**Compact AC servo motor, 100 W**

**Who needs it**
- A builder of small assembly robots and linear stages. It supplies a large electronics manufacturer under yearly price talks, so motors must be uniform and interchangeable.
- 60,000 motors a year.

**Duty**
- 100 W: 0.318 N m continuous at 3000 rpm, 1.11 N m peak, 6000 rpm top speed.
- Rotor inertia at most 4 × 10⁻⁶ kg m², with smooth motion at creeping speed.
- Shaft load 78 N sideways, 20 mm from the mounting face, together with 54 N along the shaft either way.
- Absolute position to 24 bits a turn; turns still counted with the supply off. No brake.

**Must fit**
- 40 mm square servo flange, pilot 30 h7 × 2.5 mm, two M4 screws on one diagonal of a 46 mm circle, tightened from behind.
- Shaft 8 h6, ending 25 mm from the face, with 3 × 3 × 14 mm key and M3 × 6 mm end thread.
- Existing amplifier: three-phase 200 V, 0.89 A continuous, 3.2 A peak; 5 V encoder supply, 3.6 V backup cell in the cable.
- Power plug: four contacts in a row, 2.2 mm apart, earth mating first, M2 screws.
- Encoder plug: six contacts on a 4 mm circle round a seventh, two M2 screws.

**Limits**
- At most 80 mm behind the mounting face.
- Within the flange's 40 mm width; at most 35 mm from shaft axis to top, without plugs.
- At most 450 g.

**Environment**
- Air to 40 °C, mounted on a 200 × 200 × 6 mm aluminium plate.
- IP67 with plugs fitted, except at the shaft.
- Winding temperature within its insulation class to IEC 60034-1.

**Maker**
- A motor builder with winding, machining and assembly lines, and the trade's usual suppliers of forgings, mouldings, pressings, castings, powder metal, profiles, rubber, springs, magnets and electronics.

---

**What the duty asks**

Sideways load sets the bearings. Their middles lie 1.7 and 46.9 mm behind the mounting face, so 78 N at 20 mm gives 78 × 66.9 / 45.2 = 115 N in front and 37 N behind. Continuous torque sets the heat, peak torque the magnetic circuit, and inertia the rotor's diameter.

**1. Four housing sections in a 40 mm square**

Flange, frame, rear bracket and encoder cover are 6.8, 29.1, 17.2 and 17.5 mm long: 70.6 mm in all. A single cast barrel would save a joint, but its deep bore needs draft and then much turning. The frame is instead a 6063-T6 extrusion of one section, which also conducts heat better than a casting alloy. The other three have pockets and bosses, so they are die cast in A380.

Two M3 × 40 screws on one diagonal tie flange, frame and bracket together. The other diagonal belongs to the M4 mounting screws. Flutes run behind these for the full length, so a straight key reaches them.

**2. A small rotor, for inertia**

Twenty NdFeB arcs sit in two rows on sintered steel cores, 21 mm across. The magnets give 22.3 g × 87 mm² = 1.9 × 10⁻⁶ kg m²; with cores, shaft and small parts I estimate 3.75 × 10⁻⁶. A rotor one fifth larger, shortened to give the same torque, would raise the share of magnets and cores from about 2.95 to 4.25, and the total to about 5.05. That misses the limit.

Twelve slots and ten poles cog 60 times a turn, every 6°. Turning one row by 3° sets the two rows' cogging against each other. At 6000 rpm each magnet pulls outward with 1.12 g × (628 rad/s)² × 9.3 mm = 4.1 N. Adhesive and a 0.1 mm aramid band hold it, with 0.3 mm of air outside the band.

**3. Teeth wound one at a time**

A closed stator ring would need a lane for the winding needle. A 1.5 mm lane takes about a third of a slot that averages 4.6 mm wide. I split the ring into twelve teeth, wind each in the open, then slide them together on round-headed tongues. Each tooth takes 106 turns of 0.25 mm wire.

With about 1.0 T in the gap, a pole gives 1.0 × 0.0218 × 0.02205 / 5 = 96 µWb. Four coils in series link 424 × 0.933 × 96 µWb = 0.038 Wb. Torque at 0.89 A is 1.5 × 5 × 0.038 × 1.26 = 0.36 N m. A tooth 2.6 mm wide then carries about 1.6 T, so peak torque falls a little below proportion; I estimate 1.23 N m at 3.2 A.

The 3 W lost outside the winding take 3 / 314 = 0.01 N m of this. That sets the stack's length of 22.05 mm: one of 19.95 mm would leave about 0.31 N m at the shaft and 1.10 at peak, both just short.

**4. Getting the heat out**

A phase has 4 × 2.35 = 9.4 ohm, so copper loses 3 × 0.89² × 9.4 = 22 W cold and about 32 W hot. With 3 W elsewhere and an estimated 2.6 K/W to the air, the winding settles near 40 + 35 × 2.6 = 131 °C. Class F insulation allows 155 °C.

The frame is shrunk over the stator with 0.05 mm of interference, and epoxy fills the end turns and touches the frame at both ends of the stack. The resin also covers the connection board and every high-voltage joint behind the winding.

**5. Front bearing fixed, rear bearing floating**

Fixing the front bearing keeps the output end in place as the motor warms. A 698 (8 × 19 × 6) fits inside the pilot with four clamp screws round it. A 22 mm bearing would push those screws to within about 0.75 mm of the pilot's fit.

The bearing stands 0.2 mm proud of its seat, so a spring-steel plate presses on its outer ring. A shaft collar takes outward pull, and a snap ring takes inward push. The rear 696 slides in its seat against a wave washer, and an O-ring stops it creeping.

The C45 shaft is weakest at the snap-ring groove, 7.2 mm across: 78 × 18.3 / 36.6 = 39 MPa in bending.

**6. An optical disc, centred while it runs**

A reflective glass disc on the shaft's rear end gives the fine angle. A ring magnet is there for counting turns; the battery-backed sensors that read it are still to be placed on the board. A steel cup keeps stray fields off them. The disc has 0.1 mm of play each way on its hub; left there, it could err by 0.1 / 8.3 rad, or 0.7°. It is therefore nudged until its track runs true and then bonded, and the remaining error is stored on the board.

**7. Two sockets on top, and a sealed body**

The power socket's front is cast into the resin, and two pegs in the bracket's wall share the plug's force. A rubber sleeve seals it to the window above. Earth is one brass strip from plug contact to bracket screw, without a soldered joint, and its contact stands 0.3 mm higher than the others.

Seven encoder pins are moulded into a second socket, which has an O-ring below it. A lead with a keyed plug joins it to the encoder board. O-rings seal both frame joints, and a 1 mm gasket squeezed to 0.8 mm seals the cover.

**Making 60,000 a year**

- Flange, bracket and cover: die cast with draft, machined at fits and holes, painted with fits masked.
- Frame: extruded with flutes and screw passages, sawn; both seats bored in one chucking.
- Laminations, clamp plate, earth link, balance rings: stamped. Shield: drawn.
- Formers, sockets, spacer, cap: moulded; sockets and rear formers over their contacts.
- Rotor cores: pressed and sintered, bore ground.
- Shaft: turned, milled, ground between centres. Encoder hub: turned.
- Terminal and encoder pins: cold headed. Power pins: bent wire.
- Bought: bearings, magnets, wire, slot paper, O-rings, code disc, chips, lead connectors, screws.

**Assembly and service**

1. Insulate and wind the teeth, and close the ring. Warm the frame to 180 °C and drop the ring onto its shoulder.
2. Solder connection board and power socket; pour the resin.
3. Slip the first balance ring on the shaft and press on the cores. Bond the magnets and the second balance ring, wind the band, fit the rear bearing, balance.
4. Clamp the front bearing in the flange, join flange and rotor, fit the snap ring, guide the rotor into the stator.
5. Fit the bracket, tie screws, earth screw and power sleeve.
6. Fit hub, disc, spacer and encoder board.
7. Lay the gasket, plug in the lead, close the cover. Test; fit key and cap.

Two screws open the cover for encoder work, after which the encoder must be aligned again. The potted stator is replaced with its frame.

**Check against the brief**

- 0.318 N m continuous, 1.11 N m peak: met by calculation, with 0.36 − 0.01 = 0.35 N m at the shaft and 1.23 − 0.01 = 1.22 at peak, enough even with 0.92 T in the gap; to be tested.
- 6000 rpm: I expect about 171 V at the terminals, under 200 V; to be tested.
- Inertia: met by calculation, about 3.75 × 10⁻⁶ kg m², which comes close to the limit of 4; to be measured.
- Smooth creeping: to be tested.
- Shaft loads: even three times 39 MPa, for the groove's notch, is 117, under the 250 or so that C45 endures in rotating bending, and thrust is held both ways; bearing life to be tested.
- 24-bit position: disc and reading chip provided; accuracy to be tested. Turn counting: missed; before release the kind of sensor, its place in the ring magnet's field and a counter that keeps pace with the shaft on the cell's small current must be worked out, and tried on the backup cell alone.
- Flange, shaft, key and plug interfaces: met as drawn, with pilot 30 h7 × 2.5, holes on 46, shaft 8 h6 × 25, key 3 × 3 × 14, thread M3 × 6, power contacts 2.2 apart with earth first, and encoder contacts on a 4 mm circle.
- Existing amplifier: voltage and currents met by calculation; running with it to be tested.
- Length: met, 70.6 mm of 80. Width: narrowly missed; the housing keeps to 40 mm, but the tie washers reach 17 + 6.2 / 2 = 20.1 mm from the axis and stand 0.1 mm proud on each side. Before release they must give way to the smaller spring washers made for cap screws, 5.6 mm across, which reach 19.8 mm. Height over axis: met, 31.4 mm of 35 with the cap.
- Mass: met, under 400 g of the 450 allowed: about 120 in the housing, 115 in the wound stator, 100 in the rotor and 30 in small parts.
- Winding temperature in 40 °C air: about 131 °C estimated at the full 0.89 A, a rise of 91 K where IEC 60034-1 allows class F 110 K at this size; to be tested.
- IP67: to be tested. The cover gasket's land narrows to about 0.7 mm beside the flutes, and thread locker seals the clamp-screw holes.
- Uniform and interchangeable, under price talks: not shown yet; the spread of torque and cogging must be measured on a first batch, and the cost worked out.

**Trade-offs and open points**

- The frame is only 1.0 mm thick at the flutes, and 0.8 mm at its two mouths. Stretching its 2 mm sides by 0.05 in 36 mm gives 97 MPa; the same pull across the flute gives about 190 MPa, above the alloy's guaranteed yield of 170 MPa. The tightest fit, 0.068 mm, takes that to about 260. This is still open: the frame needs a stronger alloy and a thicker wall at the flutes, and then the tightest fits need a test.
- Heat takes about 0.033 mm of the shrink fit. The loosest pair, at 0.032 mm, then has no grip left and relies on the resin. Before release that bond must be worked out hot at 1.11 N m, or the ring glued into the frame as well.
- The slots hold 107 turns of the thickest wire, so the winder has one turn to spare.
- The encoder may run at about 103 °C with the full 0.89 A, close to its connector's 105 °C rating; rated torque needs about 0.81 A and leaves it near 95 °C. That is an estimate, so the connector's temperature must be measured at 0.89 A in 40 °C air.

design.py (build123d, millimetres) builds the pieces and their assembly, and ends with product, the parts list, where each made piece names the folder of its shop programs. Its other words: bodies: what moves as one, the first standing still; joins: how the copies of a body hold; joints: a tree, each at 0 in the pose drawn; cables: drawn only; order: each copy with the way it comes from, and how far; show: about six seconds of the product at work; stands: false if it is held, hung or bolted down; mounted: what a wall, door or bench holds; in_place: wound, tied or threaded where it sits; carries: the load of its use; yearly: how many are made in a year; spec: the ratings, loads, sizes and flows of such a product; drives: what moves each axis; tools: tool points with their payload; tolerances: datums, sizes and fits that matter, by piece. Part 1 of 2:

FILE: design.py
"""AC servo motor: 100 W, 200 V, 40 mm flange, 12 slots and 10 poles, 24-bit absolute encoder, no brake.

Pieces on the axis are built with Z toward the shaft end, Y up and X to the side of the encoder socket.
Names that begin with X_ are stations along the motor, measured from the mounting face.
"""

from functools import cache
from math import cos, radians, sin, tan

from build123d import *


# Mounting face: 40 mm servo flange, pilot 30 h7, two holes for M4 on a 46 mm circle
SIDE = 40
HALF = SIDE / 2
PILOT_D, PILOT_H = 30, 2.5
MOUNT_PCD, MOUNT_D, MOUNT_ANGLE = 46, 4.3, 135
PLATE_T, EDGE_BREAK = 5, 0.3

# The four sections of the body
FLANGE_L, FRAME_L, BRACKET_L, COVER_L = 6.8, 29.1, 17.2, 17.5
X_FRAME = -FLANGE_L
X_BRACKET = X_FRAME - FRAME_L
X_COVER = X_BRACKET - BRACKET_L
CORNER_R, EAR_R, EDGE_R = 2.5, 3, 1.2
FRONT_LEDGE, FRONT_FLUTE_R = 11.7, 6  # flutes behind the mounting holes, in flange and frame
REAR_LEDGE, REAR_FLUTE_R = 12.8, 3.5  # the same in bracket and cover
RAMP_L = 4.8
SEAT_CORNER_R, SEAT_RUN_OUT = 1.3, (10.4, 14.2)  # the corner under the encoder socket is fuller
FLANGE_DRAFT, BRACKET_DRAFT, COVER_DRAFT, CORE_DRAFT, MOULD_DRAFT = 1, 0.6, 1, 3, 0.6
LEAD_IN, MOUTH, DRILL_POINT, CAST_R = 0.3, 0.15, 0.3, 0.8

# Tie screws M3 and cover screws M2.5, in line on the other diagonal
TIE_X, TIE_Y, TIE_HOLE_D = 17, 13.5, 3.4
TIE_POINTS = [(TIE_X, TIE_Y), (-TIE_X, -TIE_Y)]
TIE_POCKET_W, TIE_POCKET_DEPTH = 7, 4.2
TIE_D, TIE_L, TIE_WASHER = 3, 40, (6.2, 3.1, 0.8)
TIE_THREAD, TIE_DRILLED = 8.1, 9.1  # flat-bottomed, so that they end 1 short of the cover screws' holes
COVER_SCREW_D, COVER_SCREW_L, COVER_HOLE_D, COVER_WASHER = 2.5, 20, 2.8, (4.7, 0.6)
COVER_POCKET_W, COVER_POCKET_DEPTH, COVER_POCKET_X = 6.5, 2.4, 14.4
COVER_THREAD, COVER_DRILLED = 5.2, 6.5
DOWEL_D, DOWEL_L, DOWEL_DEPTH, DOWEL_DRILLED = 2, 6, 3.5, 4.5
DOWEL_POINTS = [(16.9, 17.1), (-16.9, -17.1)]
GASKET_PINS = [(11.2, 15.2), (-11.2, -15.2)]  # two more dowels place the cover's gasket, inside its sealing land

# Spigots with O-rings into the frame
FRAME_BORE = 36
SPIGOT_D, SPIGOT_BORE, SPIGOT_L = FRAME_BORE - 0.03, 33.6, 2.3
O_RING = (34.7, 0.7)
GROOVE_D, GROOVE_W, GROOVE_AT = 34.95, 0.9, 0.5  # off the joint face, so that the ring seals beyond the lead-in
SEAL_LEAD_L, SEAL_LEAD_ANGLE, SEAL_LEAD_R = 0.7, 20, 0.3  # ISO 3601-2: each mouth of the frame is wider than the ring on its spigot
SHOULDER_D, SHOULDER_DEPTH, SHOULDER_LAND, SHOULDER_RAMP = 35, 4.3, 0.5, 0.7  # a rib in the frame's bore stops the stator

# Bearings (bore, outside, width, inner ring): 698 fixed in front, 696 floating behind, both with C3 play for their tight journals
FRONT_BEARING, REAR_BEARING = (8, 19, 6, 11.5), (6, 15, 5, 8.9)
X_CLAMP, CLAMP_GRIP = -4.7, 0.2  # even a bearing 0.12 under its width stands proud of its seat, so that the clamp plate springs on it
X_PLATE_SEAT = X_CLAMP + CLAMP_GRIP
X_REAR_BEARING = -44.4
SHAFT_HOLE_D, RELIEF_D, RELIEF_DEPTH = 10, 15, 0.3
NOTCH_D, NOTCH_PCD = 2.5, 10.4  # two notches in the shaft hole let the press bear on the inner ring
CLAMP_PCD, CLAMP_ANGLES, CLAMP_SCREW_D, CLAMP_SCREW_L = 23, (45, 135, 225, 315), 2.5, 5
CLAMP_T, CLAMP_D, CLAMP_BORE, CLAMP_HOLE_D = 0.8, 29, 16.4, 2.8
CLAMP_HEAD = (4.5, 0.6)
POCKET_R, POCKET_FLOOR, POCKET_RIB = (11.5, 15.4), 1.8, 2.6  # cored between the flange's ribs
WAVE_D, WAVE_BORE, WAVE_T, WAVE_GAP, WAVE_PRELOAD = 14.6, 11.6, 0.2, 0.75, 0.55  # it still presses when both bearings are under their width

# Inside of the rear bracket, measured from its front face, but the recess from its rear face
WALL_DEPTH = 13.9
BOSS_D, BOSS_DEPTH, BOSS_FOOT_R = 18.4, 8, 0.6
REAR_SEAT_D = REAR_BEARING[1] + 0.005  # H6
BEARING_RING, BEARING_GROOVE_D = (14.8, 0.7), 16.1  # an O-ring centres the floating bearing and keeps it from creeping
X_BEARING_RING = X_REAR_BEARING - REAR_BEARING[2] / 2
REAR_SEAT_DEPTH = X_BRACKET - X_REAR_BEARING + REAR_BEARING[2] + WAVE_GAP
WALL_HOLE_D = 8
CORING_POINTS, CORING_D, CORING_DEPTH, CORING_DRAFT = [(14.1, 16.9), (-14.1, -16.9)], 3.6, 10.6, 2  # thins the two full corners
RECESS_D, RECESS_DEPTH = 31.9, 0.6
X_WALL = X_BRACKET - WALL_DEPTH
X_RECESS = X_COVER + RECESS_DEPTH

# Stator
SLOTS = 12
SHEET_T, LAYERS = 0.35, 63  # the die counts each stack to its length, within half a sheet; it has 0.45 of room behind it
STACK_L = SHEET_T * LAYERS
X_STACK = X_FRAME - SHOULDER_DEPTH
X_MIDDLE, X_STACK_END = X_STACK - STACK_L / 2, X_STACK - STACK_L
SHRINK_FIT = 0.05  # 80 K of warming take 0.033 of it, so the frame is bored to JS6 and the closed ring is gauged to 0.01 each way
STATOR_R, YOKE_R, TIP_R, BORE_R = (FRAME_BORE + SHRINK_FIT) / 2, 16.05, 11.55, 10.9
TOOTH_W, SLOT_OPENING = 2.6, 2
LOCK_R, LOCK_AT, LOCK_REACH = 0.45, 17.1, 0.25  # the tongue's head lies beyond the joint, so it hooks in its groove
INTERLOCKS, INTERLOCK_D, INTERLOCK_H = (12.8, 15.2), 1, 0.2  # half-sheared pegs join the sheets in the die
FORMER_R, FORMER_T, FORMER_H, INNER_H, FORMER_ARC, BRIDGE_R = 16.7, 1.7, 4.7, 3.7, 26, 0.3
LINER_T, LINER_LAP = 0.15, 0.8
LINER_OUT, FLAP_OUT = FORMER_T - BRIDGE_R, 3  # how far the liner laps over each former, and how far it reaches between the end turns
COIL_R = (TIP_R + LINER_T, YOKE_R - LINER_T)
TURNS, WIRE_D, CROSSOVER = 106, 0.25, 0.15  # 0.267 to 0.281 over its enamel; laid wire by wire, the slot and the ends hold 107 turns of the thickest
BLOCK_IN_R, BLOCK_FROM = 9.9, 1.9  # the rear former's terminal block reaches in over the end of the rotor
POST_H, POST_ARC = 5.2, 9
TERMINAL_R, TERMINAL_ANGLE, TERMINAL_D, TERMINAL_FOOT, TERMINAL_COLLAR = 10.8, 7.5, 0.8, 2.5, (1.1, 0.3)
LEAD_D, WRAP_H = 0.3, 4.4

# Connection board
BOARD_T = 1
RING_D, RING_BORE, RESIN_WAY = 32.8, 16.4, (15.7, 2)
X_RING = X_STACK_END - POST_H
X_RING_BACK = X_RING - BOARD_T
TAIL_L, PIN_HOLE_D = 0.6, 1

# Encapsulation
X_POTTING_NOSE = (-7.2, -6)  # its front face is a cone, 0.5 clear of the clamp screws
X_POTTING_END, POTTING_LIP, POTTING_HOLE_R, MANDREL_STEP = -41.1, 0.25, 7.9, 3.1

# Rotor
POLES, SKEW = 10, 3
CORE_R, CORE_BORE, ROW_L = 8.1, 9, 12.25
RIB_W, RIB_H = 0.45, 0.4  # a wide magnet still seats on the core between two ribs as sintered
MAGNET_R, MAGNET_EDGE, MAGNET_ARC = 10.5, 2.2, 32
BAND_T = 0.1
BALANCE_D, BALANCE_BORE, BALANCE_T = 18.4, 9.2, 1.2
X_ROTOR = X_MIDDLE + ROW_L
X_COLLAR = X_ROTOR + BALANCE_T

# Shaft end: 8 h6 x 25, key 3 x 3 x 14 to DIN 6885 A, tapped M3 x 6
SHAFT_D, SHAFT_OUT, SHAFT_CHAMFER = 8, 25, 0.4
KEY_W, KEY_L, KEYWAY_DEPTH, X_KEY = 3, 14, 1.8, 17
KEYWAY_W = KEY_W - 0.02  # P9
END_TAP_D, END_THREAD, END_DRILLED, CENTRE_MOUTH = 3, 6, 8, 0.25
COLLAR_D, CORE_SEAT_D, NECK_D, STUB_D = 10.5, CORE_BORE + 0.02, 8, 4.99
FRONT_JOURNAL_D, REAR_JOURNAL_D = FRONT_BEARING[0] + 0.005, REAR_BEARING[0] + 0.005  # k5
X_JOURNAL = X_CLAMP + FRONT_BEARING[2]
SNAP_WIRE, SNAP_GROOVE_D, SNAP_GROOVE_R, SNAP_GAP = 0.8, 7.2, 0.5, 2  # DIN 7993 A 8 takes thrust into the motor
X_SNAP = X_JOURNAL + SNAP_WIRE / 2
X_NECK, X_STUB, X_SHAFT_END = X_ROTOR - 2 * ROW_L - BALANCE_T - 0.6, -49.9, -56.3
FLAT_DEPTH, FLAT_L = 0.4, 3.4
HUB_SCREW_D, HUB_SCREW_L, HUB_THREAD, HUB_DRILLED = 2.5, 6, 5.8, 7.2

# Power socket under the window in the bracket
X_WINDOW, WINDOW_L, WINDOW_W, WINDOW_R = -45.2, 7.2, 14.8, 1.3
PLUG_HOLES = [(-39.1, -6.2), (-39.1, 6.2), (-42.7, -11), (-45.9, 11)]  # M2, for the cable plug
PLUG_THREAD, PLUG_DRILLED = 2.6, 3.2  # flat-bottomed, so that the sealed wall under the two front holes stays whole
X_PINS, PIN_D, PIN_PITCH, PIN_TIP = -46.3, 0.7, 2.2, 15.7  # 1.5 of air between the pins
PIN_LEVEL, TAIL_LEVEL, PIN_CRANK, PIN_BEND_R, PIN_POINT = 10.6, 13.5, 4.7, 0.8, 0.15
PIN_TAIL, PIN_FAN = X_RING + TAIL_L - X_PINS, 5  # the tails spread by this angle each, so that their pads lie 1.6 apart
PIN_ROW = [((k - 1.5) * PIN_PITCH, (k - 1) * PIN_FAN) for k in range(3)]  # U, V, W; the fourth contact is the earth link's
HEADER_L, HEADER_W, HEADER_WALL = 8, 14.4, 1.3
HEADER_BASE, HEADER_FLOOR, HEADER_TOP = 9.5, 11.8, 14.3
PIN_COLLAR_D, PIN_COLLAR_H = 1.3, 0.8  # they make 3 mm of creepage from pin to pin
TONGUE_W, X_TONGUE = 10.8, X_RING_BACK - 1.1  # the tongue is cast into the encapsulation
PEG_Y, PEG_D, PEG_HOLE_D, PEG_L = 4.8, 2, 2.05, 2.9  # two pegs in the bracket's wall take the push and pull of the plug
SLEEVE_T, SLEEVE_FOOT, SLEEVE_TOP, SLEEVE_SQUEEZE = 1, HEADER_TOP - 0.35, 18, 0.2

# Earth link: one strip from the plug's contact to the screw
EARTH_T, EARTH_Y, EARTH_TIP = 0.6, 1.5 * PIN_PITCH, PIN_TIP + 0.3  # it makes contact first
EARTH_R, EARTH_ARM_W, EARTH_ROOT_W, EARTH_EYE, EARTH_COLLAR_H = 12.5, 2, 1.4, 4.4, 0.6
EARTH_ELBOW, EARTH_CRANK_AT, EARTH_CRANK, EARTH_BEND_R = (8.8, 8), 6.8, 45, 0.6
EARTH_SEAT_AT, EARTH_SEAT_D, EARTH_SEAT_DEPTH = (EARTH_R, 0.8), 6.2, 0.2  # spot-faced under the eye and the foot of the arm
EARTH_SCREW_L, EARTH_SCREW_HOLE_D = 6, 2.6
X_EARTH = X_WALL - EARTH_SEAT_DEPTH
EARTH_RISE = X_PINS - EARTH_T / 2 - X_EARTH
M2, M2_CLEAR, M2_HEAD, M2_WASHER = 2, 2.2, (3.5, 1.3), (4, 0.5)

# Encoder
HUB_BORE, HUB_NECK_D, HUB_D, HUB_FLANGE_D, HUB_NOSE_D = 5, 7.4, 11, 16, 10
HUB_SEAT, HUB_NECK_L, HUB_FLOOR, HUB_FLANGE_T, HUB_HOLE_D = 5.6, 2.3, 1, 1, 2.7
SET_SCREW_AT, SET_SCREW_L = 1.6, 3
DISC_D, DISC_T, TRACK_R, CENTRING_PLAY = 21, 0.6, 8.3, 0.2  # the disc is centred by its track, not by its bore
COUNT_D, COUNT_BORE, COUNT_T, COUNT_POCKET_D = 8, 5, 1.5, 8.1
X_DISC = X_SHAFT_END - HUB_FLOOR
CHIP_W, CHIP_T, OPTICAL_GAP, CHIP_ANGLE = 5, 0.9, 1.6, 30
X_ENCODER = X_DISC - DISC_T - OPTICAL_GAP - CHIP_T
X_ENCODER_BACK = X_ENCODER - BOARD_T
ENCODER_D, ENCODER_SCREW_R, ENCODER_SCREW_L = 31.6, 13.4, 12
ENCODER_SCREW_ANGLES, LOCATOR_ANGLES = (90, 210, 330), (150, 270)
SPACER_D, SPACER_T, SPACER_BOSS_D = RECESS_D - 0.1, 1.2, 4.4
GATE_FLAT_AT = SPACER_D / 2 - 0.3  # a flat behind the upper boss keeps the gate's vestige off the shield
LOCATOR_R, LOCATOR_D, LOCATOR_HOLE_D, LOCATOR_L, LOCATOR_DEPTH, COLUMN_D = 14.1, 1.2, 1.3, 1, 1.4, 2.4
JACK_AT, JACK_SIZE, PLUG_SIZE = (0, -7), (9, 5.35, 3.2), (8, 2, 2.8)  # Molex Pico-Clasp, 7 ways
SHIELD_D, SHIELD_T, SHIELD_H, SHIELD_R = 33.2, 0.4, 14, 1.5
SHIELD_NOTCH_AT, SHIELD_NOTCH_FLOOR, SHIELD_TURN = 15, 2.2, -30

# Encoder cover and its gasket
COVER_WALL, COVER_ROUND, COVER_EDGE_R, SEAT_STOCK = 2, 1, 1.5, 0.5
ROOM_HALF, ROOM_TOP, ROOM_LEDGE, ROOM_FLUTE_R, ROOM_R = 17.5, 17.3, 10.9, 4.8, 1.4
BLOCK_X, BLOCK_Y, BLOCK_R, ROOM_DRAFT = 13.4, 9.4, 2.6, 2
GASKET_GAP, GASKET_T, GASKET_BORE, GASKET_PLAY = 0.8, 1, 32.2, 0.2
PAD_X, PAD_Y, PAD_R = 14.6, 11.1, 2.4  # the cover stands on two pads and four lips
LIP_FROM, LIP_AT, LIP_LEDGE, LIP_TO = 7.5, 18.9, 11.8, 16.4
DOWEL_SLIP_D, DOWEL_SLIP_DEPTH = DOWEL_D + 0.05, 3.5

# Encoder socket under the cap
X_SOCKET, SOCKET_Y = -61.8, 8.8
SOCKET_L, SOCKET_W, SOCKET_T, SOCKET_R = 14.8, 17.6, 2.2, 3
TOWER_L, TOWER_H, SHROUD_D, SHROUD_BORE = 12, 8.2, 9.2, 6.8
PLUG_INSERTS, INSERT_D, INSERT_L, INSERT_BOSS_D = [(3.3, 4.7), (-3.3, -4.7)], 3, 4, 5.4  # M2, for the cable plug's two screws
SOCKET_SCREWS, SOCKET_SCREW_L = [(3.9, -5.7), (-3.9, 5.7)], 5
SOCKET_HOLE_D, SOCKET_SPIGOT_D, SOCKET_SPIGOT_L = 7, 6.8, 0.8
SOCKET_RING, SOCKET_RECESS_D, SOCKET_RECESS = (7, 1.2), 10.2, 0.95
SOCKET_THREAD, SOCKET_BORED = 4, 4.8
CONTACT_D, CONTACT_PITCH, CONTACT_TIP, CONTACT_TAIL = 1, 2, 6.6, 2.2
CONTACT_COLLAR_D, CONTACT_COLLAR_T = 1.5, 0.4

# Cap: its skin as (distance outside the plain middle, height), and the rounds between
CAP_MIDDLE, CAP_H = (8.8, 11.6), 9.6
CAP_SKIN, CAP_ROUNDS = [(4.25, 0), (4.1, 2.9), (2.85, 4.4), (2.65, CAP_H)], (0, 2.6, 2.6, 2.4)
CAP_T, CAP_GRIP, DRIP_D, DRIP_H = 1.2, 0.45, 8, 1.8

BOTTOM = (Align.CENTER, Align.CENTER, Align.MIN)
TOP = (Align.CENTER, Align.CENTER, Align.MAX)


def polar(r, angle):
    return r * cos(radians(angle)), r * sin(radians(angle))


def lean(depth, draft):
    """How far a drafted wall moves over a depth."""
    return depth * tan(radians(draft))


def level(z):
    return Plane.XY.offset(z)


def rounded(corners):
    """A polygon through corners (x, y, radius)."""
    with BuildSketch() as sketch:
        Polygon(*[c[:2] for c in corners], align=None)
        for x, y, r in corners:
            if r:
                fillet(sketch.vertices().sort_by_distance((x, y, 0))[0], r)
    return sketch.sketch


def opposite(corners):
    return [(-x, -y, r) for x, y, r in corners]


def housing_corners(inset=0.0, ledge=FRONT_LEDGE, flute_r=FRONT_FLUTE_R, seat_r=CORNER_R, edge_r=EDGE_R, top=HALF):
    """The square section with its two flutes, drawn in by inset."""
    half, ledge, top = HALF - inset, ledge - inset, top - inset
    upper = [(half, top, seat_r - inset), (-ledge, top, edge_r - inset), (-ledge, ledge, flute_r + inset), (-half, ledge, edge_r - inset)]
    lower = [(-half, -half, CORNER_R - inset), (ledge, -half, edge_r - inset), (ledge, -ledge, flute_r + inset), (half, -ledge, edge_r - inset)]
    return upper + lower


def ring(outer_r, inner_r, arc=360):
    """An annulus, or the part of it that lies about +X."""
    with BuildSketch() as sketch:
        Circle(outer_r)
        Circle(inner_r, mode=Mode.SUBTRACT)
        if arc < 360:
            Polygon((0, 0), polar(2 * outer_r, -arc / 2), polar(2 * outer_r, arc / 2), align=None, mode=Mode.INTERSECT)
    return sketch.sketch


def half_section(points):
    """A profile (radius, z) to revolve about Z; a third number rounds that corner."""
    with BuildSketch(Plane.XZ) as sketch:
        with BuildLine():
            Polyline(*[p[:2] for p in points], close=True)
        make_face()
        for r, z, radius in [p for p in points if len(p) == 3]:
            fillet(sketch.vertices().sort_by_distance((r, z, 0))[0], radius)
    return sketch.sketch


def side_pockets(width, inner_x):
    """Two round-ended pockets for screw heads, open to the sides."""
    with BuildSketch() as sketch:
        with PolarLocations(0, 2):
            with Locations((inner_x + SIDE / 4, TIE_Y)):
                SlotOverall(SIDE / 2, width)
    return sketch.sketch


def spigot_profile(face, way):
    """A spigot with its O-ring groove and lead-in; it stands on z = face and points along way."""
    r, groove = SPIGOT_D / 2, GROOVE_D / 2
    points = [(SPIGOT_BORE / 2, 0), (r, 0), (r, GROOVE_AT), (groove, GROOVE_AT), (groove, GROOVE_AT + GROOVE_W), (r, GROOVE_AT + GROOVE_W),
              (r, SPIGOT_L - LEAD_IN), (r - LEAD_IN, SPIGOT_L), (SPIGOT_BORE / 2, SPIGOT_L)]
    return [(x, face + way * z) for x, z in points]


# ---------------------------------------------------------------- housing

def plate_outline():
    side = [(HALF, HALF, CORNER_R), (-HALF, HALF, EAR_R)]
    return rounded(side + opposite(side))


@cache
def flange_outside():
    """Plate and fluted neck of the front flange."""
    with BuildPart() as body:
        extrude(plate_outline(), amount=-PLATE_T, taper=FLANGE_DRAFT)
        fillet(body.edges().group_by(Axis.Z)[0], 0.5)
        extrude(rounded(housing_corners()), amount=-FLANGE_L, taper=FLANGE_DRAFT)
    return body.part


def flange_pocket(z):
    """One of four pockets that leave the bearing boss and a rib for each clamp screw."""
    inset = lean(z - X_CLAMP, CORE_DRAFT)
    with BuildSketch(level(z)) as sketch:
        add(ring(POCKET_R[1] - inset, POCKET_R[0] + inset, 90))
        with PolarLocations(CLAMP_PCD / 2, len(CLAMP_ANGLES), CLAMP_ANGLES[0]):
            Rectangle(CLAMP_PCD / 2, 2 * (POCKET_RIB + inset), mode=Mode.SUBTRACT)
        fillet(sketch.vertices(), 1.4 - inset)
    return sketch.sketch


def flange_pockets(mouth=X_CLAMP):
    with BuildPart() as pocket:
        loft([flange_pocket(mouth), flange_pocket(-POCKET_FLOOR)], ruled=True)
        fillet(pocket.edges().group_by(Axis.Z)[-1], CAST_R)
    with BuildPart() as pockets:
        with PolarLocations(0, 4):
            add(pocket.part)
    return pockets.part


def tie_pockets(mouth=0):
    with BuildPart() as pockets:
        outline = side_pockets(TIE_POCKET_W + 0.2 + 2 * lean(mouth, CORE_DRAFT), TIE_X - TIE_POCKET_W / 2 - lean(mouth, CORE_DRAFT))
        extrude(level(mouth) * outline, amount=-TIE_POCKET_DEPTH - mouth, taper=CORE_DRAFT)
    return pockets.part


def flange_bore():
    """Shaft hole, relief for the inner ring, bearing seat and the room for the winding's end."""
    seat_r, floor = FRONT_BEARING[1] / 2, X_CLAMP + FRONT_BEARING[2]
    return [(SHAFT_HOLE_D / 2, PILOT_H), (SHAFT_HOLE_D / 2, floor + RELIEF_DEPTH), (RELIEF_D / 2, floor + RELIEF_DEPTH), (RELIEF_D / 2, floor),
            (seat_r, floor), (seat_r, X_PLATE_SEAT + LEAD_IN), (seat_r + LEAD_IN, X_PLATE_SEAT), (SPIGOT_BORE / 2, X_PLATE_SEAT), (SPIGOT_BORE / 2, -FLANGE_L - SPIGOT_L)]


def make_front_flange():
    with BuildPart() as flange:
        add(flange_outside())
        Cylinder(PILOT_D / 2, PILOT_H, align=BOTTOM)
        chamfer(flange.edges().sort_by(Axis.Z)[-1], LEAD_IN)
        revolve(half_section(spigot_profile(-FLANGE_L, -1)), Axis.Z)
        revolve(half_section([(0, PILOT_H), *flange_bore(), (0, -FLANGE_L - SPIGOT_L)]), Axis.Z, mode=Mode.SUBTRACT)
        add(flange_pockets(), mode=Mode.SUBTRACT)
        add(tie_pockets(), mode=Mode.SUBTRACT)
        with Locations(*TIE_POINTS):
            Hole(TIE_HOLE_D / 2)
        with PolarLocations(MOUNT_PCD / 2, 2, MOUNT_ANGLE):
            Hole(MOUNT_D / 2)
        with PolarLocations(CLAMP_PCD / 2, len(CLAMP_ANGLES), CLAMP_ANGLES[0]):
            Hole(CLAMP_SCREW_D / 2)
        with Locations(level(PILOT_H)):
            with PolarLocations(NOTCH_PCD / 2, 2, MOUNT_ANGLE):
                Hole(NOTCH_D / 2)
        mounting_face = flange.faces().filter_by(Plane.XY).sort_by_distance((HALF, 0, 0))[0]
        chamfer([edge for edge in mounting_face.edges() if edge.distance_to((0, 0, 0)) > PILOT_D / 2 + EDGE_BREAK], EDGE_BREAK)
    return flange.part


def frame_bore():
    """From the rear: the seat of bracket and stator, the stator's shoulder, and the seat of the flange; each end has a lead-in for its O-ring."""
    r, rib, land = FRAME_BORE / 2, SHOULDER_D / 2, SHOULDER_LAND - SHOULDER_DEPTH
    mouth = r + lean(SEAL_LEAD_L, SEAL_LEAD_ANGLE)
    return [(mouth, -FRAME_L), (r, SEAL_LEAD_L - FRAME_L, SEAL_LEAD_R), (r, -SHOULDER_DEPTH), (rib, -SHOULDER_DEPTH), (rib, land), (r, land + SHOULDER_RAMP),
            (r, -SEAL_LEAD_L, SEAL_LEAD_R), (mouth, 0)]


def make_frame():
    with BuildPart() as frame:
        extrude(rounded(housing_corners()), amount=-FRAME_L)
        revolve(half_section([(0, -FRAME_L), *frame_bore(), (0, 0)]), Axis.Z, mode=Mode.SUBTRACT)
        with Locations(*TIE_POINTS):
            Hole(TIE_HOLE_D / 2)
    return frame.part


def bracket_section(depth):
    """The bracket's outline: the flutes ramp up behind the frame, and the corner under the socket fills out."""
    ledge, flute_r = (FRONT_LEDGE + 0.1, FRONT_FLUTE_R) if depth < RAMP_L else (REAR_LEDGE, REAR_FLUTE_R)
    seat_r = CORNER_R if depth < SEAT_RUN_OUT[1] else SEAT_CORNER_R
    return level(-depth) * rounded(housing_corners(lean(BRACKET_L - depth, BRACKET_DRAFT), ledge, flute_r, seat_r))


@cache
def bracket_outside():
    with BuildPart() as body:
        loft([bracket_section(depth) for depth in (0, RAMP_L, *SEAT_RUN_OUT, BRACKET_L)], ruled=True)
    return body.part


def bracket_room():
    """The room round the bearing boss, the bearing seat and the way for the encoder hub."""
    seat_r, boss_r = REAR_SEAT_D / 2, BOSS_D / 2
    return [(SPIGOT_BORE / 2, SPIGOT_L), (SPIGOT_BORE / 2, -WALL_DEPTH), (boss_r, -WALL_DEPTH, BOSS_FOOT_R), (boss_r - lean(WALL_DEPTH - BOSS_DEPTH, CORE_DRAFT), -BOSS_DEPTH),
            (seat_r + LEAD_IN, -BOSS_DEPTH), (seat_r, -BOSS_DEPTH - LEAD_IN), (seat_r, -REAR_SEAT_DEPTH), (WALL_HOLE_D / 2, -REAR_SEAT_DEPTH),
            (WALL_HOLE_D / 2, RECESS_DEPTH - BRACKET_L), (RECESS_D / 2, RECESS_DEPTH - BRACKET_L), (RECESS_D / 2, -BRACKET_L)]


def corner_coring(mouth=0):
    with BuildPart() as pins:
        with Locations(*[(*p, mouth) for p in CORING_POINTS]):
            Cone(CORING_D / 2 - lean(CORING_DEPTH, CORING_DRAFT), CORING_D / 2 + lean(mouth, CORING_DRAFT), CORING_DEPTH + mouth, align=TOP)
    return pins.part


def on_top(x_origin):
    """The top face of a piece whose origin is at that station; its x and y are the motor's."""
    return Plane(origin=(0, HALF, -x_origin), x_dir=(0, 0, 1), z_dir=(0, 1, 0))


def blind_thread(d, tap_drill, thread, depth, mouth=MOUTH, cone=90, tip=DRILL_POINT):
    """A blind tapped hole under z = 0 with a countersunk mouth; depth is that of the drill's full diameter."""
    r, core_r = d / 2, tap_drill / 2
    points = [(0, 0), (r + mouth, 0), (r, -mouth / tan(radians(cone / 2))), (r, -thread), (core_r, -thread), (core_r, -depth), (0, -depth - tip * tap_drill)]
    with BuildPart() as hole:
        revolve(half_section(points), Axis.Z)
    return hole.part


def make_rear_bracket():
    rear = Plane(origin=(0, 0, -BRACKET_L), z_dir=(0, 0, -1), x_dir=(1, 0, 0))
    with BuildPart() as bracket:
        add(bracket_outside())
        revolve(half_section(spigot_profile(0, 1)), Axis.Z)
        revolve(half_section([(0, SPIGOT_L), *bracket_room(), (0, -BRACKET_L)]), Axis.Z, mode=Mode.SUBTRACT)
        with Locations(level(X_BEARING_RING - X_BRACKET)):
            Cylinder(BEARING_GROOVE_D / 2, GROOVE_W, mode=Mode.SUBTRACT)
        with Locations((*EARTH_SEAT_AT, X_EARTH - X_BRACKET)):
            Cylinder(EARTH_SEAT_D / 2, WALL_DEPTH - BOSS_DEPTH, align=BOTTOM, mode=Mode.SUBTRACT)
        add(corner_coring(), mode=Mode.SUBTRACT)
        with Locations(*TIE_POINTS):
            add(blind_thread(TIE_D, 2.5, TIE_THREAD, TIE_DRILLED, tip=0), mode=Mode.SUBTRACT)
        with Locations(rear):
            with Locations(*[(x, -y) for x, y in TIE_POINTS]):
                add(blind_thread(COVER_SCREW_D, 2.05, COVER_THREAD, COVER_DRILLED), mode=Mode.SUBTRACT)
        with Locations(level(-BRACKET_L)):
            with Locations(*DOWEL_POINTS, *GASKET_PINS):
                Cylinder(DOWEL_D / 2, DOWEL_DRILLED, align=BOTTOM, mode=Mode.SUBTRACT)
                Cone(DOWEL_D / 2 + MOUTH, DOWEL_D / 2, MOUTH, align=BOTTOM, mode=Mode.SUBTRACT)
            with Locations(*[polar(ENCODER_SCREW_R, a) for a in ENCODER_SCREW_ANGLES]):
                Cylinder(M2 / 2, BRACKET_L - WALL_DEPTH, align=BOTTOM, mode=Mode.SUBTRACT)
            with Locations((EARTH_R, 0)):
                Cylinder(EARTH_SCREW_HOLE_D / 2, BRACKET_L - WALL_DEPTH, align=BOTTOM, mode=Mode.SUBTRACT)
            with Locations((PEG_Y, PIN_LEVEL), (-PEG_Y, PIN_LEVEL)):
                Cylinder(PEG_HOLE_D / 2, BRACKET_L - WALL_DEPTH, align=BOTTOM, mode=Mode.SUBTRACT)
            with Locations(*[polar(LOCATOR_R, a) for a in LOCATOR_ANGLES]):
                Cylinder(LOCATOR_HOLE_D / 2, RECESS_DEPTH + LOCATOR_DEPTH, align=BOTTOM, mode=Mode.SUBTRACT)
        with BuildSketch(on_top(X_BRACKET)):
            with Locations((X_WINDOW, 0)):
                RectangleRounded(WINDOW_L, WINDOW_W, WINDOW_R)
        extrude(amount=HEADER_TOP - HALF, mode=Mode.SUBTRACT)
        with Locations(on_top(X_BRACKET)):
            with Locations(*PLUG_HOLES):
                add(blind_thread(M2, 1.6, PLUG_THREAD, PLUG_DRILLED, tip=0), mode=Mode.SUBTRACT)
    return bracket.part


def cover_section(depth):
    """The cover's outline as cast, with stock on top for the socket's seat."""
    corners = housing_corners(lean(depth, COVER_DRAFT), REAR_LEDGE, REAR_FLUTE_R, COVER_EDGE_R, COVER_EDGE_R, HALF + SEAT_STOCK)
    return level(-depth) * rounded(corners)


@cache
def cover_outside():
    with BuildPart() as body:
        loft([cover_section(0), cover_section(COVER_L)], ruled=True)
        fillet(body.edges().group_by(Axis.Z)[0], COVER_ROUND)
    return body.part


def cover_room(depth):
    """The inside of the cover at a depth: it steps round the flutes and the screw blocks."""
    inset = lean(depth, ROOM_DRAFT)
    half, ledge, x, y = ROOM_HALF - inset, ROOM_LEDGE - inset, BLOCK_X - inset, BLOCK_Y - inset

    def side(top):
        return [(half, y, ROOM_R - inset), (x, y, BLOCK_R + inset), (x, top, ROOM_R - inset), (-ledge, top, ROOM_R - inset),
                (-ledge, ledge, ROOM_FLUTE_R + inset), (-half, ledge, ROOM_R - inset)]
    return level(-depth) * rounded(side(ROOM_TOP - inset) + opposite(side(half)))


def lip_corners(play):
    """The inner edge of the two lips at a flute, from the top round to the side."""
    out, lip, start, wall, end = HALF - play, LIP_AT - play, LIP_FROM - play, LIP_LEDGE - play, LIP_TO - play
    upper = [(-start, out), (-start, lip), (-wall, lip), (-wall, end)]
    return upper, [(-y, -x) for x, y in reversed(upper)]


def gasket_corners():
    """Between the cover's pads and lips; the gasket's edge shows on each side and in the flutes."""
    play, r = GASKET_PLAY, 0.25
    out, x, y, ledge, end = HALF - play, PAD_X - play, PAD_Y - play, REAR_LEDGE - play, LIP_TO - play
    upper, lower = ([(*p, r) for p in lip] for lip in lip_corners(play))
    side = [(out, y, r), (x, y, PAD_R + play), (x, out, r), *upper, (-ledge, end, r), (-ledge, ledge, REAR_FLUTE_R - play), (-end, ledge, r), *lower]
    return side + opposite(side)


def cover_feet():
    """The pads round the screws and the lips beside the flutes, on which the cover stands."""
    far, (upper, lower) = HALF + 1, lip_corners(0)
    lips = [(-LIP_FROM, far), *upper[1:], (-LIP_TO, LIP_TO), *lower[:-1], (-far, LIP_FROM), (-far, far)]
    with BuildSketch() as sketch:
        with PolarLocations(0, 2):
            add(rounded([(PAD_X, PAD_Y, PAD_R), (far, PAD_Y, 0), (far, far, 0), (PAD_X, far, 0)]))
            add(rounded([(*p, 0) for p in reversed(lips)]))
    return sketch.sketch


def gasket_seat():
    with BuildPart() as seat:
        with BuildSketch():
            Rectangle(2 * SIDE, 2 * SIDE)
            add(cover_feet(), mode=Mode.SUBTRACT)
        extrude(amount=-GASKET_GAP)
    return seat.part


def cover_pockets():
    with BuildPart() as pockets:
        extrude(level(-COVER_L) * side_pockets(COVER_POCKET_W + 0.1, COVER_POCKET_X), amount=COVER_POCKET_DEPTH, taper=CORE_DRAFT)
    return pockets.part


@cache
def cover_inside():
    with BuildPart() as room:
        loft([cover_room(0), cover_room(COVER_L - COVER_WALL)], ruled=True)
        fillet(room.edges().group_by(Axis.Z)[0], CAST_R - 0.2)
    return room.part


@cache
def cover_casting():
    with BuildPart() as cover:
        add(cover_outside())
        add(cover_inside(), mode=Mode.SUBTRACT)
        add(gasket_seat(), mode=Mode.SUBTRACT)
        add(cover_pockets(), mode=Mode.SUBTRACT)
    return cover.part


def make_encoder_cover():
    with BuildPart() as cover:
        add(cover_casting())
        split(bisect_by=on_top(X_COVER), keep=Keep.BOTTOM)
        with Locations(*TIE_POINTS):
            Hole(COVER_HOLE_D / 2)
        with Locations(*DOWEL_POINTS):
            Cylinder(DOWEL_SLIP_D / 2, DOWEL_SLIP_DEPTH, align=TOP, mode=Mode.SUBTRACT)
            Cone(DOWEL_SLIP_D / 2, DOWEL_SLIP_D / 2 + MOUTH, MOUTH, align=TOP, mode=Mode.SUBTRACT)
        with Locations(on_top(X_COVER)):
            with Locations((X_SOCKET, SOCKET_Y)):
                Cylinder(SOCKET_HOLE_D / 2, SOCKET_BORED, align=TOP, mode=Mode.SUBTRACT)
                with Locations(*SOCKET_SCREWS):
                    add(blind_thread(M2, 1.6, SOCKET_THREAD, SOCKET_BORED), mode=Mode.SUBTRACT)
    return cover.part


def make_cover_gasket():
    with BuildPart() as gasket:
        extrude(rounded(gasket_corners()), amount=GASKET_T)
        Hole(GASKET_BORE / 2)
        with Locations(*GASKET_PINS):
            Hole(DOWEL_D / 2)
    return gasket.part


def make_clamp_plate():
    with BuildPart() as plate:
        extrude(ring(CLAMP_D / 2, CLAMP_BORE / 2), amount=CLAMP_T)
        with PolarLocations(CLAMP_PCD / 2, len(CLAMP_ANGLES), CLAMP_ANGLES[0]):
            Hole(CLAMP_HOLE_D / 2)
    return plate.part


# ---------------------------------------------------------------- stator

def segment_outline():
    """One tooth with its piece of yoke, about +X; a round-headed tongue at one end slides into the next segment and locks there."""
    pitch = 360 / SLOTS
    with BuildSketch() as sketch:
        add(ring(TIP_R, BORE_R, pitch))
        for way in (1, -1):
            with Locations(Location(polar(TIP_R, way * pitch / 2), way * pitch / 2)):
                Rectangle(4, SLOT_OPENING, mode=Mode.SUBTRACT)
        add(ring(STATOR_R, YOKE_R, pitch))
        with Locations(((TIP_R + YOKE_R) / 2, 0)):
            Rectangle(YOKE_R - TIP_R + 0.6, TOOTH_W)
        with Locations(Rot(0, 0, pitch / 2) * Pos(LOCK_AT, LOCK_REACH)):
            Circle(LOCK_R - 0.01)
        with Locations(Rot(0, 0, -pitch / 2) * Pos(LOCK_AT, LOCK_REACH)):
            Circle(LOCK_R, mode=Mode.SUBTRACT)
    return sketch.sketch


def make_stator_lamination():
    with BuildPart() as lamination:
        extrude(segment_outline(), amount=SHEET_T)
        with Locations(*[(x, 0) for x in INTERLOCKS]):
            Cylinder(INTERLOCK_D / 2, SHEET_T + INTERLOCK_H, align=BOTTOM)
            Cylinder(INTERLOCK_D / 2, INTERLOCK_H, align=BOTTOM, mode=Mode.SUBTRACT)
    return lamination.part


def slot_middle(r_from, r_to, near, far):
    """A strip beside the middle of the slot on a tooth's +Y side, from near to far away from it."""
    with BuildSketch() as sketch:
        with Locations(Rot(0, 0, 180 / SLOTS) * Pos((r_from + r_to) / 2, -(near + far) / 2)):
            Rectangle(r_to - r_from, far - near)
    return sketch.sketch


def half_slot(inset):
    """The room for one side of a coil, drawn in by inset."""
    with BuildSketch() as sketch:
        add(ring(YOKE_R - inset, TIP_R + inset, 360 / SLOTS))
        with Locations((0, TOOTH_W / 2 + inset)):
            Rectangle(2 * STATOR_R, STATOR_R, align=(Align.CENTER, Align.MAX), mode=Mode.SUBTRACT)
        add(slot_middle(BORE_R, STATOR_R, -1, inset), mode=Mode.SUBTRACT)
    return sketch.sketch


def liner_section():
    """Paper wrapped all round a coil's side: tooth tip, flank, yoke and, folded over after winding, the side toward the next coil, where its ends lap."""
    seam = 0.02
    with BuildSketch() as sketch:
        add(half_slot(0))
        add(half_slot(LINER_T), mode=Mode.SUBTRACT)
        add(slot_middle(TIP_R + LINER_T / 2, COIL_R[0] + LINER_LAP, LINER_T + seam, 2 * LINER_T + seam))
        add(slot_middle(BORE_R, COIL_R[0] + LINER_LAP, LINER_T, LINER_T + seam), mode=Mode.SUBTRACT)
    return sketch.sketch


def make_slot_liner():
    """It laps over both formers all round the slot: 1.5 mm from wire to iron, and that in resin. A flap parts the end turns of neighbouring coils."""
    with BuildPart() as liner:
        extrude(liner_section(), amount=STACK_L / 2 + LINER_OUT, both=True)
        extrude(slot_middle(COIL_R[0] + 0.05, COIL_R[1] - 0.05, 0, LINER_T), amount=STACK_L / 2 + FLAP_OUT, both=True)
    return liner.part


def former_flanges():
    with BuildPart() as flanges:
        extrude(ring(COIL_R[0], BORE_R, FORMER_ARC), amount=INNER_H)
        extrude(ring(FORMER_R, COIL_R[1], FORMER_ARC), amount=FORMER_H)
    return flanges.part


@cache
def former_body():
    """It stands on the end of a tooth and carries on its outline: a rounded bridge between two flanges, which are rebated for the liners."""
    with BuildPart() as former:
        with Locations(((TIP_R + YOKE_R) / 2, 0)):
            Box(YOKE_R - TIP_R + 0.6, TOOTH_W, FORMER_T, align=BOTTOM)
        fillet(former.edges().filter_by(Axis.X).group_by(Axis.Z)[-1], BRIDGE_R)
        add(former_flanges())
        with BuildSketch():
            add(ring(YOKE_R, TIP_R, 360 / SLOTS))
            Rectangle(2 * STATOR_R, TOOTH_W, mode=Mode.SUBTRACT)
        extrude(amount=LINER_OUT, mode=Mode.SUBTRACT)
    return former.part


def make_front_former():
    """The pegs of the first sheet place it."""
    with BuildPart() as former:
        add(former_body())
        with Locations(*[(x, 0) for x in INTERLOCKS]):
            Cylinder(INTERLOCK_D / 2 + 0.02, INTERLOCK_H, align=BOTTOM, mode=Mode.SUBTRACT)
    return former.part


def block_and_post():
    """The block for two terminal pins, and the post that carries the connection board."""
    with BuildPart() as more:
        extrude(level(BLOCK_FROM) * ring(BORE_R, BLOCK_IN_R, FORMER_ARC), amount=INNER_H - BLOCK_FROM)
        extrude(level(FORMER_H) * ring(FORMER_R, COIL_R[1], POST_ARC), amount=POST_H - FORMER_H)
    return more.part


def rear_former_body():
    """Two pegs place it in the pits of the last sheet."""
    with BuildPart() as former:
        add(former_body())
        add(block_and_post())
        with Locations(*[(x, 0) for x in INTERLOCKS]):
            Cylinder(INTERLOCK_D / 2 - 0.02, INTERLOCK_H, align=TOP)
    return former.part


def terminal_profile():
    """Radius and height over the stack; the collar anchors the pin in its block."""
    r, (collar_d, collar_t), tip = TERMINAL_D / 2, TERMINAL_COLLAR, POST_H + BOARD_T + TAIL_L
    return [(0, TERMINAL_FOOT), (collar_d / 2, TERMINAL_FOOT), (collar_d / 2, TERMINAL_FOOT + collar_t), (r, TERMINAL_FOOT + collar_t), (r, tip - 0.3), (r - 0.15, tip), (0, tip)]


def make_terminal_pin():
    """The winder wraps the coil's start or finish round it."""
    with BuildPart() as pin:
        revolve(half_section(terminal_profile()), Axis.Z)
    return pin.part


def terminal_points(tooth=0):
    return [polar(TERMINAL_R, tooth + way * TERMINAL_ANGLE) for way in (-1, 1)]


def make_rear_former():
    with BuildPart() as former:
        add(rear_former_body())
        with Locations(*terminal_points()):
            add(make_terminal_pin(), mode=Mode.SUBTRACT)
    return former.part


@cache
def coil_body():
    """The outside of a coil about the X axis: it holds more layers toward the yoke, as many over the tooth's ends as beside it."""
    sections = []
    for x in (BORE_R, YOKE_R):
        half = lean(x, 180 / SLOTS) - LINER_T + 0.02
        build = half - TOOTH_W / 2 - LINER_T
        with BuildSketch(Plane.YZ.offset(x)) as section:
            RectangleRounded(2 * half, STACK_L + 2 * (FORMER_T + build + CROSSOVER), build + BRIDGE_R)
        sections.append(section.sketch)
    with BuildPart() as body:
        loft(sections, ruled=True)
    return body.part


def make_coil():
    """Wound in layers on the open tooth; 2.35 ohm."""
    with BuildSketch() as room:
        add(half_slot(LINER_T))
        add(slot_middle(BORE_R, COIL_R[0] + LINER_LAP, 0, 2 * LINER_T + 0.02), mode=Mode.SUBTRACT)
        mirror(about=Plane.XZ)
        add(ring(COIL_R[1], COIL_R[0], 180 / SLOTS))
    with BuildPart() as coil:
        add(coil_body())
        extrude(room.sketch, amount=STACK_L, both=True, mode=Mode.INTERSECT)
        with BuildSketch(Plane.YZ):
            RectangleRounded(TOOTH_W + 2 * LINER_T, STACK_L + 2 * FORMER_T, BRIDGE_R)
        extrude(amount=STATOR_R, mode=Mode.SUBTRACT)
    return coil.part


def lead_points():
    """Where the terminal pins of each coil pass through the connection board."""
    return [p for k in range(SLOTS) for p in terminal_points(k * 360 / SLOTS)]


def lead_way(angle):
    """A coil's end, from the end turns to its terminal pin: across, up and height over the stack."""
    return [(*polar(COIL_R[0] + 1.1, angle), INNER_H - 0.2), (*polar(TERMINAL_R + TERMINAL_D / 2, angle), WRAP_H)]


def pin_tails():
    """Where the power pins pass through the connection board."""
    return [(x + lean(X_RING - BOARD_T / 2 - X_PINS, fan), TAIL_LEVEL) for x, fan in PIN_ROW]


def potting_profile():
    """Radius and station. The bore only narrows toward the rear, so the mandrel draws out at the front; the outside only narrows
    away from the stack, so the two rings that sit in the frame's spigot seats draw off at their ends."""
    block, step = X_STACK_END - BLOCK_FROM, X_STACK_END - MANDREL_STEP
    front, rear = X_STACK + SHOULDER_LAND, X_STACK_END - POTTING_LIP
    return [(BORE_R, X_POTTING_NOSE[0]), (FORMER_R, X_POTTING_NOSE[1]), (FORMER_R, front), (SHOULDER_D / 2, front), (SHOULDER_D / 2, X_STACK),
            (COIL_R[1], X_STACK), (COIL_R[1], X_STACK_END), (FRAME_BORE / 2, X_STACK_END), (FRAME_BORE / 2, rear), (FORMER_R, rear), (FORMER_R, X_POTTING_END),
            (POTTING_HOLE_R, X_POTTING_END), (POTTING_HOLE_R, step), (BLOCK_IN_R, step), (BLOCK_IN_R, block), (BORE_R, block)]


def wound_tooth():
    """The room that a tooth takes with its formers, coil, leads and terminals, about the middle of the stack."""
    end = STACK_L / 2
    with BuildPart() as rear:
        add(former_flanges())
        add(block_and_post())
        with Locations(*terminal_points()):
            add(make_terminal_pin())
        for way in (1, -1):
            start, finish = map(Vector, lead_way(way * TERMINAL_ANGLE))
            with BuildSketch(Plane(start, z_dir=finish - start)):
                Circle(LEAD_D / 2 + 0.05)
            extrude(amount=(finish - start).length + 0.2)
    with BuildPart() as tooth:
        add(coil_body())
        extrude(ring(COIL_R[1], COIL_R[0], 360 / SLOTS), amount=STACK_L, both=True, mode=Mode.INTERSECT)
        extrude(ring(COIL_R[0], BORE_R, FORMER_ARC), amount=end, both=True)
        with Locations(level(end)):
            add(former_flanges())
        with Locations(Location((0, 0, -end), (180, 0, 0))):
            add(rear.part)
    return tooth.part


def make_encapsulation():
    """Epoxy, poured under vacuum: it covers the end turns, both faces of the connection board and the root of the power socket."""
    pitch = 360 / SLOTS
    with BuildPart() as sector:
        revolve(Rot(0, 0, -pitch / 2) * half_section([(r, x - X_MIDDLE) for r, x in potting_profile()]), Axis.Z, pitch)
        extrude(ring(YOKE_R, TIP_R, 2 * pitch), amount=STACK_L / 2 + LINER_OUT, both=True, mode=Mode.SUBTRACT)  # no resin is drawn between the liners
        extrude(ring(COIL_R[1], COIL_R[0], 2 * pitch), amount=STACK_L / 2 + FLAP_OUT, both=True, mode=Mode.SUBTRACT)
        add(wound_tooth(), mode=Mode.SUBTRACT)
    with BuildPart() as resin:
        with PolarLocations(0, SLOTS):
            add(sector.part)
        extrude(level(X_RING_BACK - X_MIDDLE) * ring_board_outline(), amount=BOARD_T, mode=Mode.SUBTRACT)
        with Locations(Plane(origin=(0, 0, X_WINDOW - X_MIDDLE), x_dir=(0, 0, 1), z_dir=(0, 1, 0))):
            add(power_socket_body(), mode=Mode.SUBTRACT)
            with Locations(*power_pin_places()):
                add(make_power_pin(), mode=Mode.SUBTRACT)
    return resin.part


def ring_board_outline():
    """The notches let the resin through."""
    with BuildSketch() as sketch:
        add(ring(RING_D / 2, RING_BORE / 2))
        with PolarLocations(RESIN_WAY[0] + RESIN_WAY[1], SLOTS, 180 / SLOTS):
            SlotOverall(2 * RESIN_WAY[1], RESIN_WAY[1], mode=Mode.SUBTRACT)
    return sketch.sketch


def make_connection_board():
    with BuildPart() as board:
        extrude(ring_board_outline(), amount=BOARD_T)
        with Locations(*lead_points(), *pin_tails()):
            Hole(PIN_HOLE_D / 2)
    return board.part

@cache
def make_power_pin():
    """Its corner is the origin: one leg stands up to the plug, the other runs forward under the socket's floor and cranks up to the board."""
    tail = TAIL_LEVEL - PIN_LEVEL
    with BuildPart() as pin:
        with BuildLine(Plane.YZ) as path:
            FilletPolyline((tail, PIN_TAIL), (tail, PIN_CRANK), (0, PIN_CRANK), (0, 0), (PIN_TIP - PIN_LEVEL, 0), radius=PIN_BEND_R)
        with BuildSketch(level(PIN_TAIL)):
            with Locations((0, tail)):
                Circle(PIN_D / 2)
        sweep(path=path.line)
        chamfer([*pin.edges().filter_by(GeomType.CIRCLE).group_by(Axis.Y)[-1], *pin.edges().filter_by(GeomType.CIRCLE).group_by(Axis.Z)[-1]], PIN_POINT)
    return pin.part


@cache
def power_socket_body():
    """Built upright, with X along the motor and its origin on the axis under the window."""
    tongue_l = X_TONGUE - X_WINDOW
    with BuildSketch(level(PIN_LEVEL)) as block:
        RectangleRounded(HEADER_L, HEADER_W, WINDOW_R)
    with BuildSketch(level(PIN_LEVEL)) as tongue:
        Rectangle(tongue_l, TONGUE_W, align=(Align.MIN, Align.CENTER))
    with BuildPart() as body:
        for outline in (block.sketch, tongue.sketch):
            extrude(outline, amount=HEADER_TOP - PIN_LEVEL, taper=1)
            extrude(outline, amount=HEADER_BASE - PIN_LEVEL, taper=1)
        with Locations(*[Plane.YZ.offset(-HEADER_L / 2).location * Pos(y, PIN_LEVEL) for y in (PEG_Y, -PEG_Y)]):
            add(socket_peg())
        with BuildSketch(level(HEADER_TOP)):
            RectangleRounded(HEADER_L - 2 * HEADER_WALL, HEADER_W - 2 * HEADER_WALL, 0.5)
        extrude(amount=HEADER_FLOOR - HEADER_TOP, taper=1, mode=Mode.SUBTRACT)
        with Locations((X_PINS - X_WINDOW, 0, HEADER_FLOOR)):
            with GridLocations(0, PIN_PITCH, 1, 4):
                Cylinder(PIN_COLLAR_D / 2, PIN_COLLAR_H, align=BOTTOM)
    return body.part


def socket_peg():
    """It points to -Z, with a long lead-in."""
    r = PEG_D / 2
    with BuildPart() as peg:
        revolve(half_section([(0, 0.5), (r, 0.5), (r, 0.8 - PEG_L), (r - 0.4, -PEG_L), (0, -PEG_L)]), Axis.Z)
    return peg.part


def in_socket(x, y, z):
    """A place in the socket's frame, with Z along the motor and Y up."""
    return Location(Plane(origin=(x - X_WINDOW, y, z), x_dir=(0, 1, 0), z_dir=(1, 0, 0)))


def power_pin_places():
    """The three pins as they lie in the socket."""
    return [in_socket(X_PINS, y, PIN_LEVEL) * Rot(0, fan, 0) for y, fan in PIN_ROW]


def make_power_socket():
    with BuildPart() as socket:
        add(power_socket_body())
        with Locations(*power_pin_places()):
            add(make_power_pin(), mode=Mode.SUBTRACT)
        with Locations(in_socket(X_EARTH, 0, 0)):
            add(make_earth_link(), mode=Mode.SUBTRACT)
    return socket.part


def make_power_gasket():
    """It lines the window, a little oversize, and is pressed down on the socket's rim; its foot is tapered to go in."""
    height = SLEEVE_TOP - SLEEVE_FOOT
    with BuildPart() as gasket:
        with BuildSketch():
            RectangleRounded(WINDOW_L + 2 * SLEEVE_SQUEEZE, WINDOW_W + 2 * SLEEVE_SQUEEZE, WINDOW_R + SLEEVE_SQUEEZE)
        extrude(amount=height)
        chamfer(gasket.edges().group_by(Axis.Z)[0], LEAD_IN)
        with BuildSketch():
            RectangleRounded(WINDOW_L - 2 * SLEEVE_T, WINDOW_W - 2 * SLEEVE_T, 0.5)
        extrude(amount=height, mode=Mode.SUBTRACT)
    return gasket.part


def earth_corners():
    """Seen along the motor: the eye, the arm, the root that lies in the socket, and the contact."""
    eye, arm, finger = EARTH_EYE / 2, EARTH_ARM_W / 2, PIN_D / 2
    low, high, (across, up) = PIN_LEVEL - EARTH_ROOT_W / 2, PIN_LEVEL + EARTH_ROOT_W / 2, EARTH_ELBOW
    return [(EARTH_R - eye, -eye, 1.8), (EARTH_R + eye, -eye, 1.8), (EARTH_R + eye, eye, 0.8), (EARTH_R + arm, eye, 0.3), (EARTH_R + arm, up + 0.4, 1),
            (across + 1.2, high, 1), (EARTH_Y + finger, high, 0), (EARTH_Y + finger, EARTH_TIP - 0.3, 0), (EARTH_Y + finger - PIN_POINT, EARTH_TIP, 0),
            (EARTH_Y - finger + PIN_POINT, EARTH_TIP, 0), (EARTH_Y - finger, EARTH_TIP - 0.3, 0), (EARTH_Y - finger, low, 0.3), (across, low, 0.5),
            (EARTH_R - arm, up - 0.4, 0.5), (EARTH_R - arm, eye, 0.3), (EARTH_R - eye, eye, 0.8)]


@cache
def make_earth_link():
    """Its eye lies on z = 0 with a tapped collar; the cranked arm between eye and socket gives, so the screw seats it without strain."""
    inner, outer, shift = EARTH_BEND_R, EARTH_BEND_R + EARTH_T, lean(EARTH_T, EARTH_CRANK / 2)
    foot = EARTH_CRANK_AT - lean(EARTH_RISE, 90 - EARTH_CRANK)
    crank = [(-SIDE, 0, 0), (foot, 0, outer), (EARTH_CRANK_AT, EARTH_RISE, inner), (SIDE, EARTH_RISE, 0),
             (SIDE, EARTH_RISE + EARTH_T, 0), (EARTH_CRANK_AT - shift, EARTH_RISE + EARTH_T, outer), (foot - shift, EARTH_T, inner), (-SIDE, EARTH_T, 0)]
    with BuildPart() as link:
        extrude(Plane.YZ * rounded(crank), amount=SIDE, both=True)
        extrude(rounded(earth_corners()), amount=SIDE, both=True, mode=Mode.INTERSECT)
        with Locations((EARTH_R, 0)):
            Cylinder((M2 + EARTH_T) / 2, EARTH_T + EARTH_COLLAR_H, align=BOTTOM)
            Hole(M2 / 2)
    return link.part


# ---------------------------------------------------------------- rotor

def shaft_profile():
    """Radius and station, from the output end to the encoder end."""
    def step_down(big, small, x):
        return [(big / 2, x + LEAD_IN), (big / 2 - LEAD_IN, x), (small / 2, x)]
    return [(SHAFT_D / 2 - SHAFT_CHAMFER, SHAFT_OUT), (SHAFT_D / 2, SHAFT_OUT - SHAFT_CHAMFER), (SHAFT_D / 2, X_JOURNAL),
            (FRONT_JOURNAL_D / 2, X_JOURNAL), (FRONT_JOURNAL_D / 2, X_CLAMP), (COLLAR_D / 2, X_CLAMP),
            (COLLAR_D / 2, X_COLLAR), (CORE_SEAT_D / 2, X_COLLAR), *step_down(CORE_SEAT_D, NECK_D, X_NECK), (NECK_D / 2, X_REAR_BEARING),
            (REAR_JOURNAL_D / 2, X_REAR_BEARING), *step_down(REAR_JOURNAL_D, STUB_D, X_STUB), *step_down(STUB_D, 0, X_SHAFT_END)[:2]]


def make_shaft():
    with BuildPart() as shaft:
        revolve(half_section([(0, SHAFT_OUT), *shaft_profile(), (0, X_SHAFT_END)]), Axis.Z)
        with Locations(level(X_SNAP)):
            Torus(SNAP_GROOVE_D / 2 + SNAP_GROOVE_R, SNAP_GROOVE_R, mode=Mode.SUBTRACT)
        with BuildSketch(Plane(origin=(0, SHAFT_D / 2, X_KEY), x_dir=(0, 0, 1), z_dir=(0, 1, 0))):
            SlotOverall(KEY_L, KEYWAY_W)
        extrude(amount=-KEYWAY_DEPTH, mode=Mode.SUBTRACT)
        with Locations((0, STUB_D / 2, X_SHAFT_END)):
            Box(STUB_D, 2 * FLAT_DEPTH, FLAT_L, align=BOTTOM, mode=Mode.SUBTRACT)
        with Locations(level(SHAFT_OUT)):
            add(blind_thread(END_TAP_D, 2.5, END_THREAD, END_DRILLED, CENTRE_MOUTH, 60), mode=Mode.SUBTRACT)
        with Locations(Plane(origin=(0, 0, X_SHAFT_END), z_dir=(0, 0, -1))):
            add(blind_thread(HUB_SCREW_D, 2.05, HUB_THREAD, HUB_DRILLED, CENTRE_MOUTH, 60), mode=Mode.SUBTRACT)
    return shaft.part


def make_snap_ring():
    with BuildPart() as snap_ring:
        Torus((SNAP_GROOVE_D + SNAP_WIRE) / 2, SNAP_WIRE / 2)
        with Locations((0, -SHAFT_D / 2)):
            Box(SNAP_GAP, SHAFT_D / 2, 2 * SNAP_WIRE, mode=Mode.SUBTRACT)
    return snap_ring.part


def make_key():
    with BuildPart() as key:
        with BuildSketch():
            SlotOverall(KEY_L, KEY_W)
        extrude(amount=KEY_W)
        chamfer(key.edges().filter_by(Plane.XY), 0.2)
    return key.part


def core_outline():
    """Low ribs space the magnets and take their torque."""
    with BuildSketch() as sketch:
        Circle(CORE_R)
        with PolarLocations(CORE_R, POLES, 180 / POLES):
            RectangleRounded(2 * RIB_H, RIB_W, 0.15)
    return sketch.sketch


def make_rotor_core():
    with BuildPart() as core:
        extrude(core_outline(), amount=ROW_L)
        Hole(CORE_BORE / 2)
        chamfer([e for e in core.edges().filter_by(GeomType.CIRCLE) if abs(e.radius - CORE_BORE / 2) < 0.01], LEAD_IN)
    return core.part
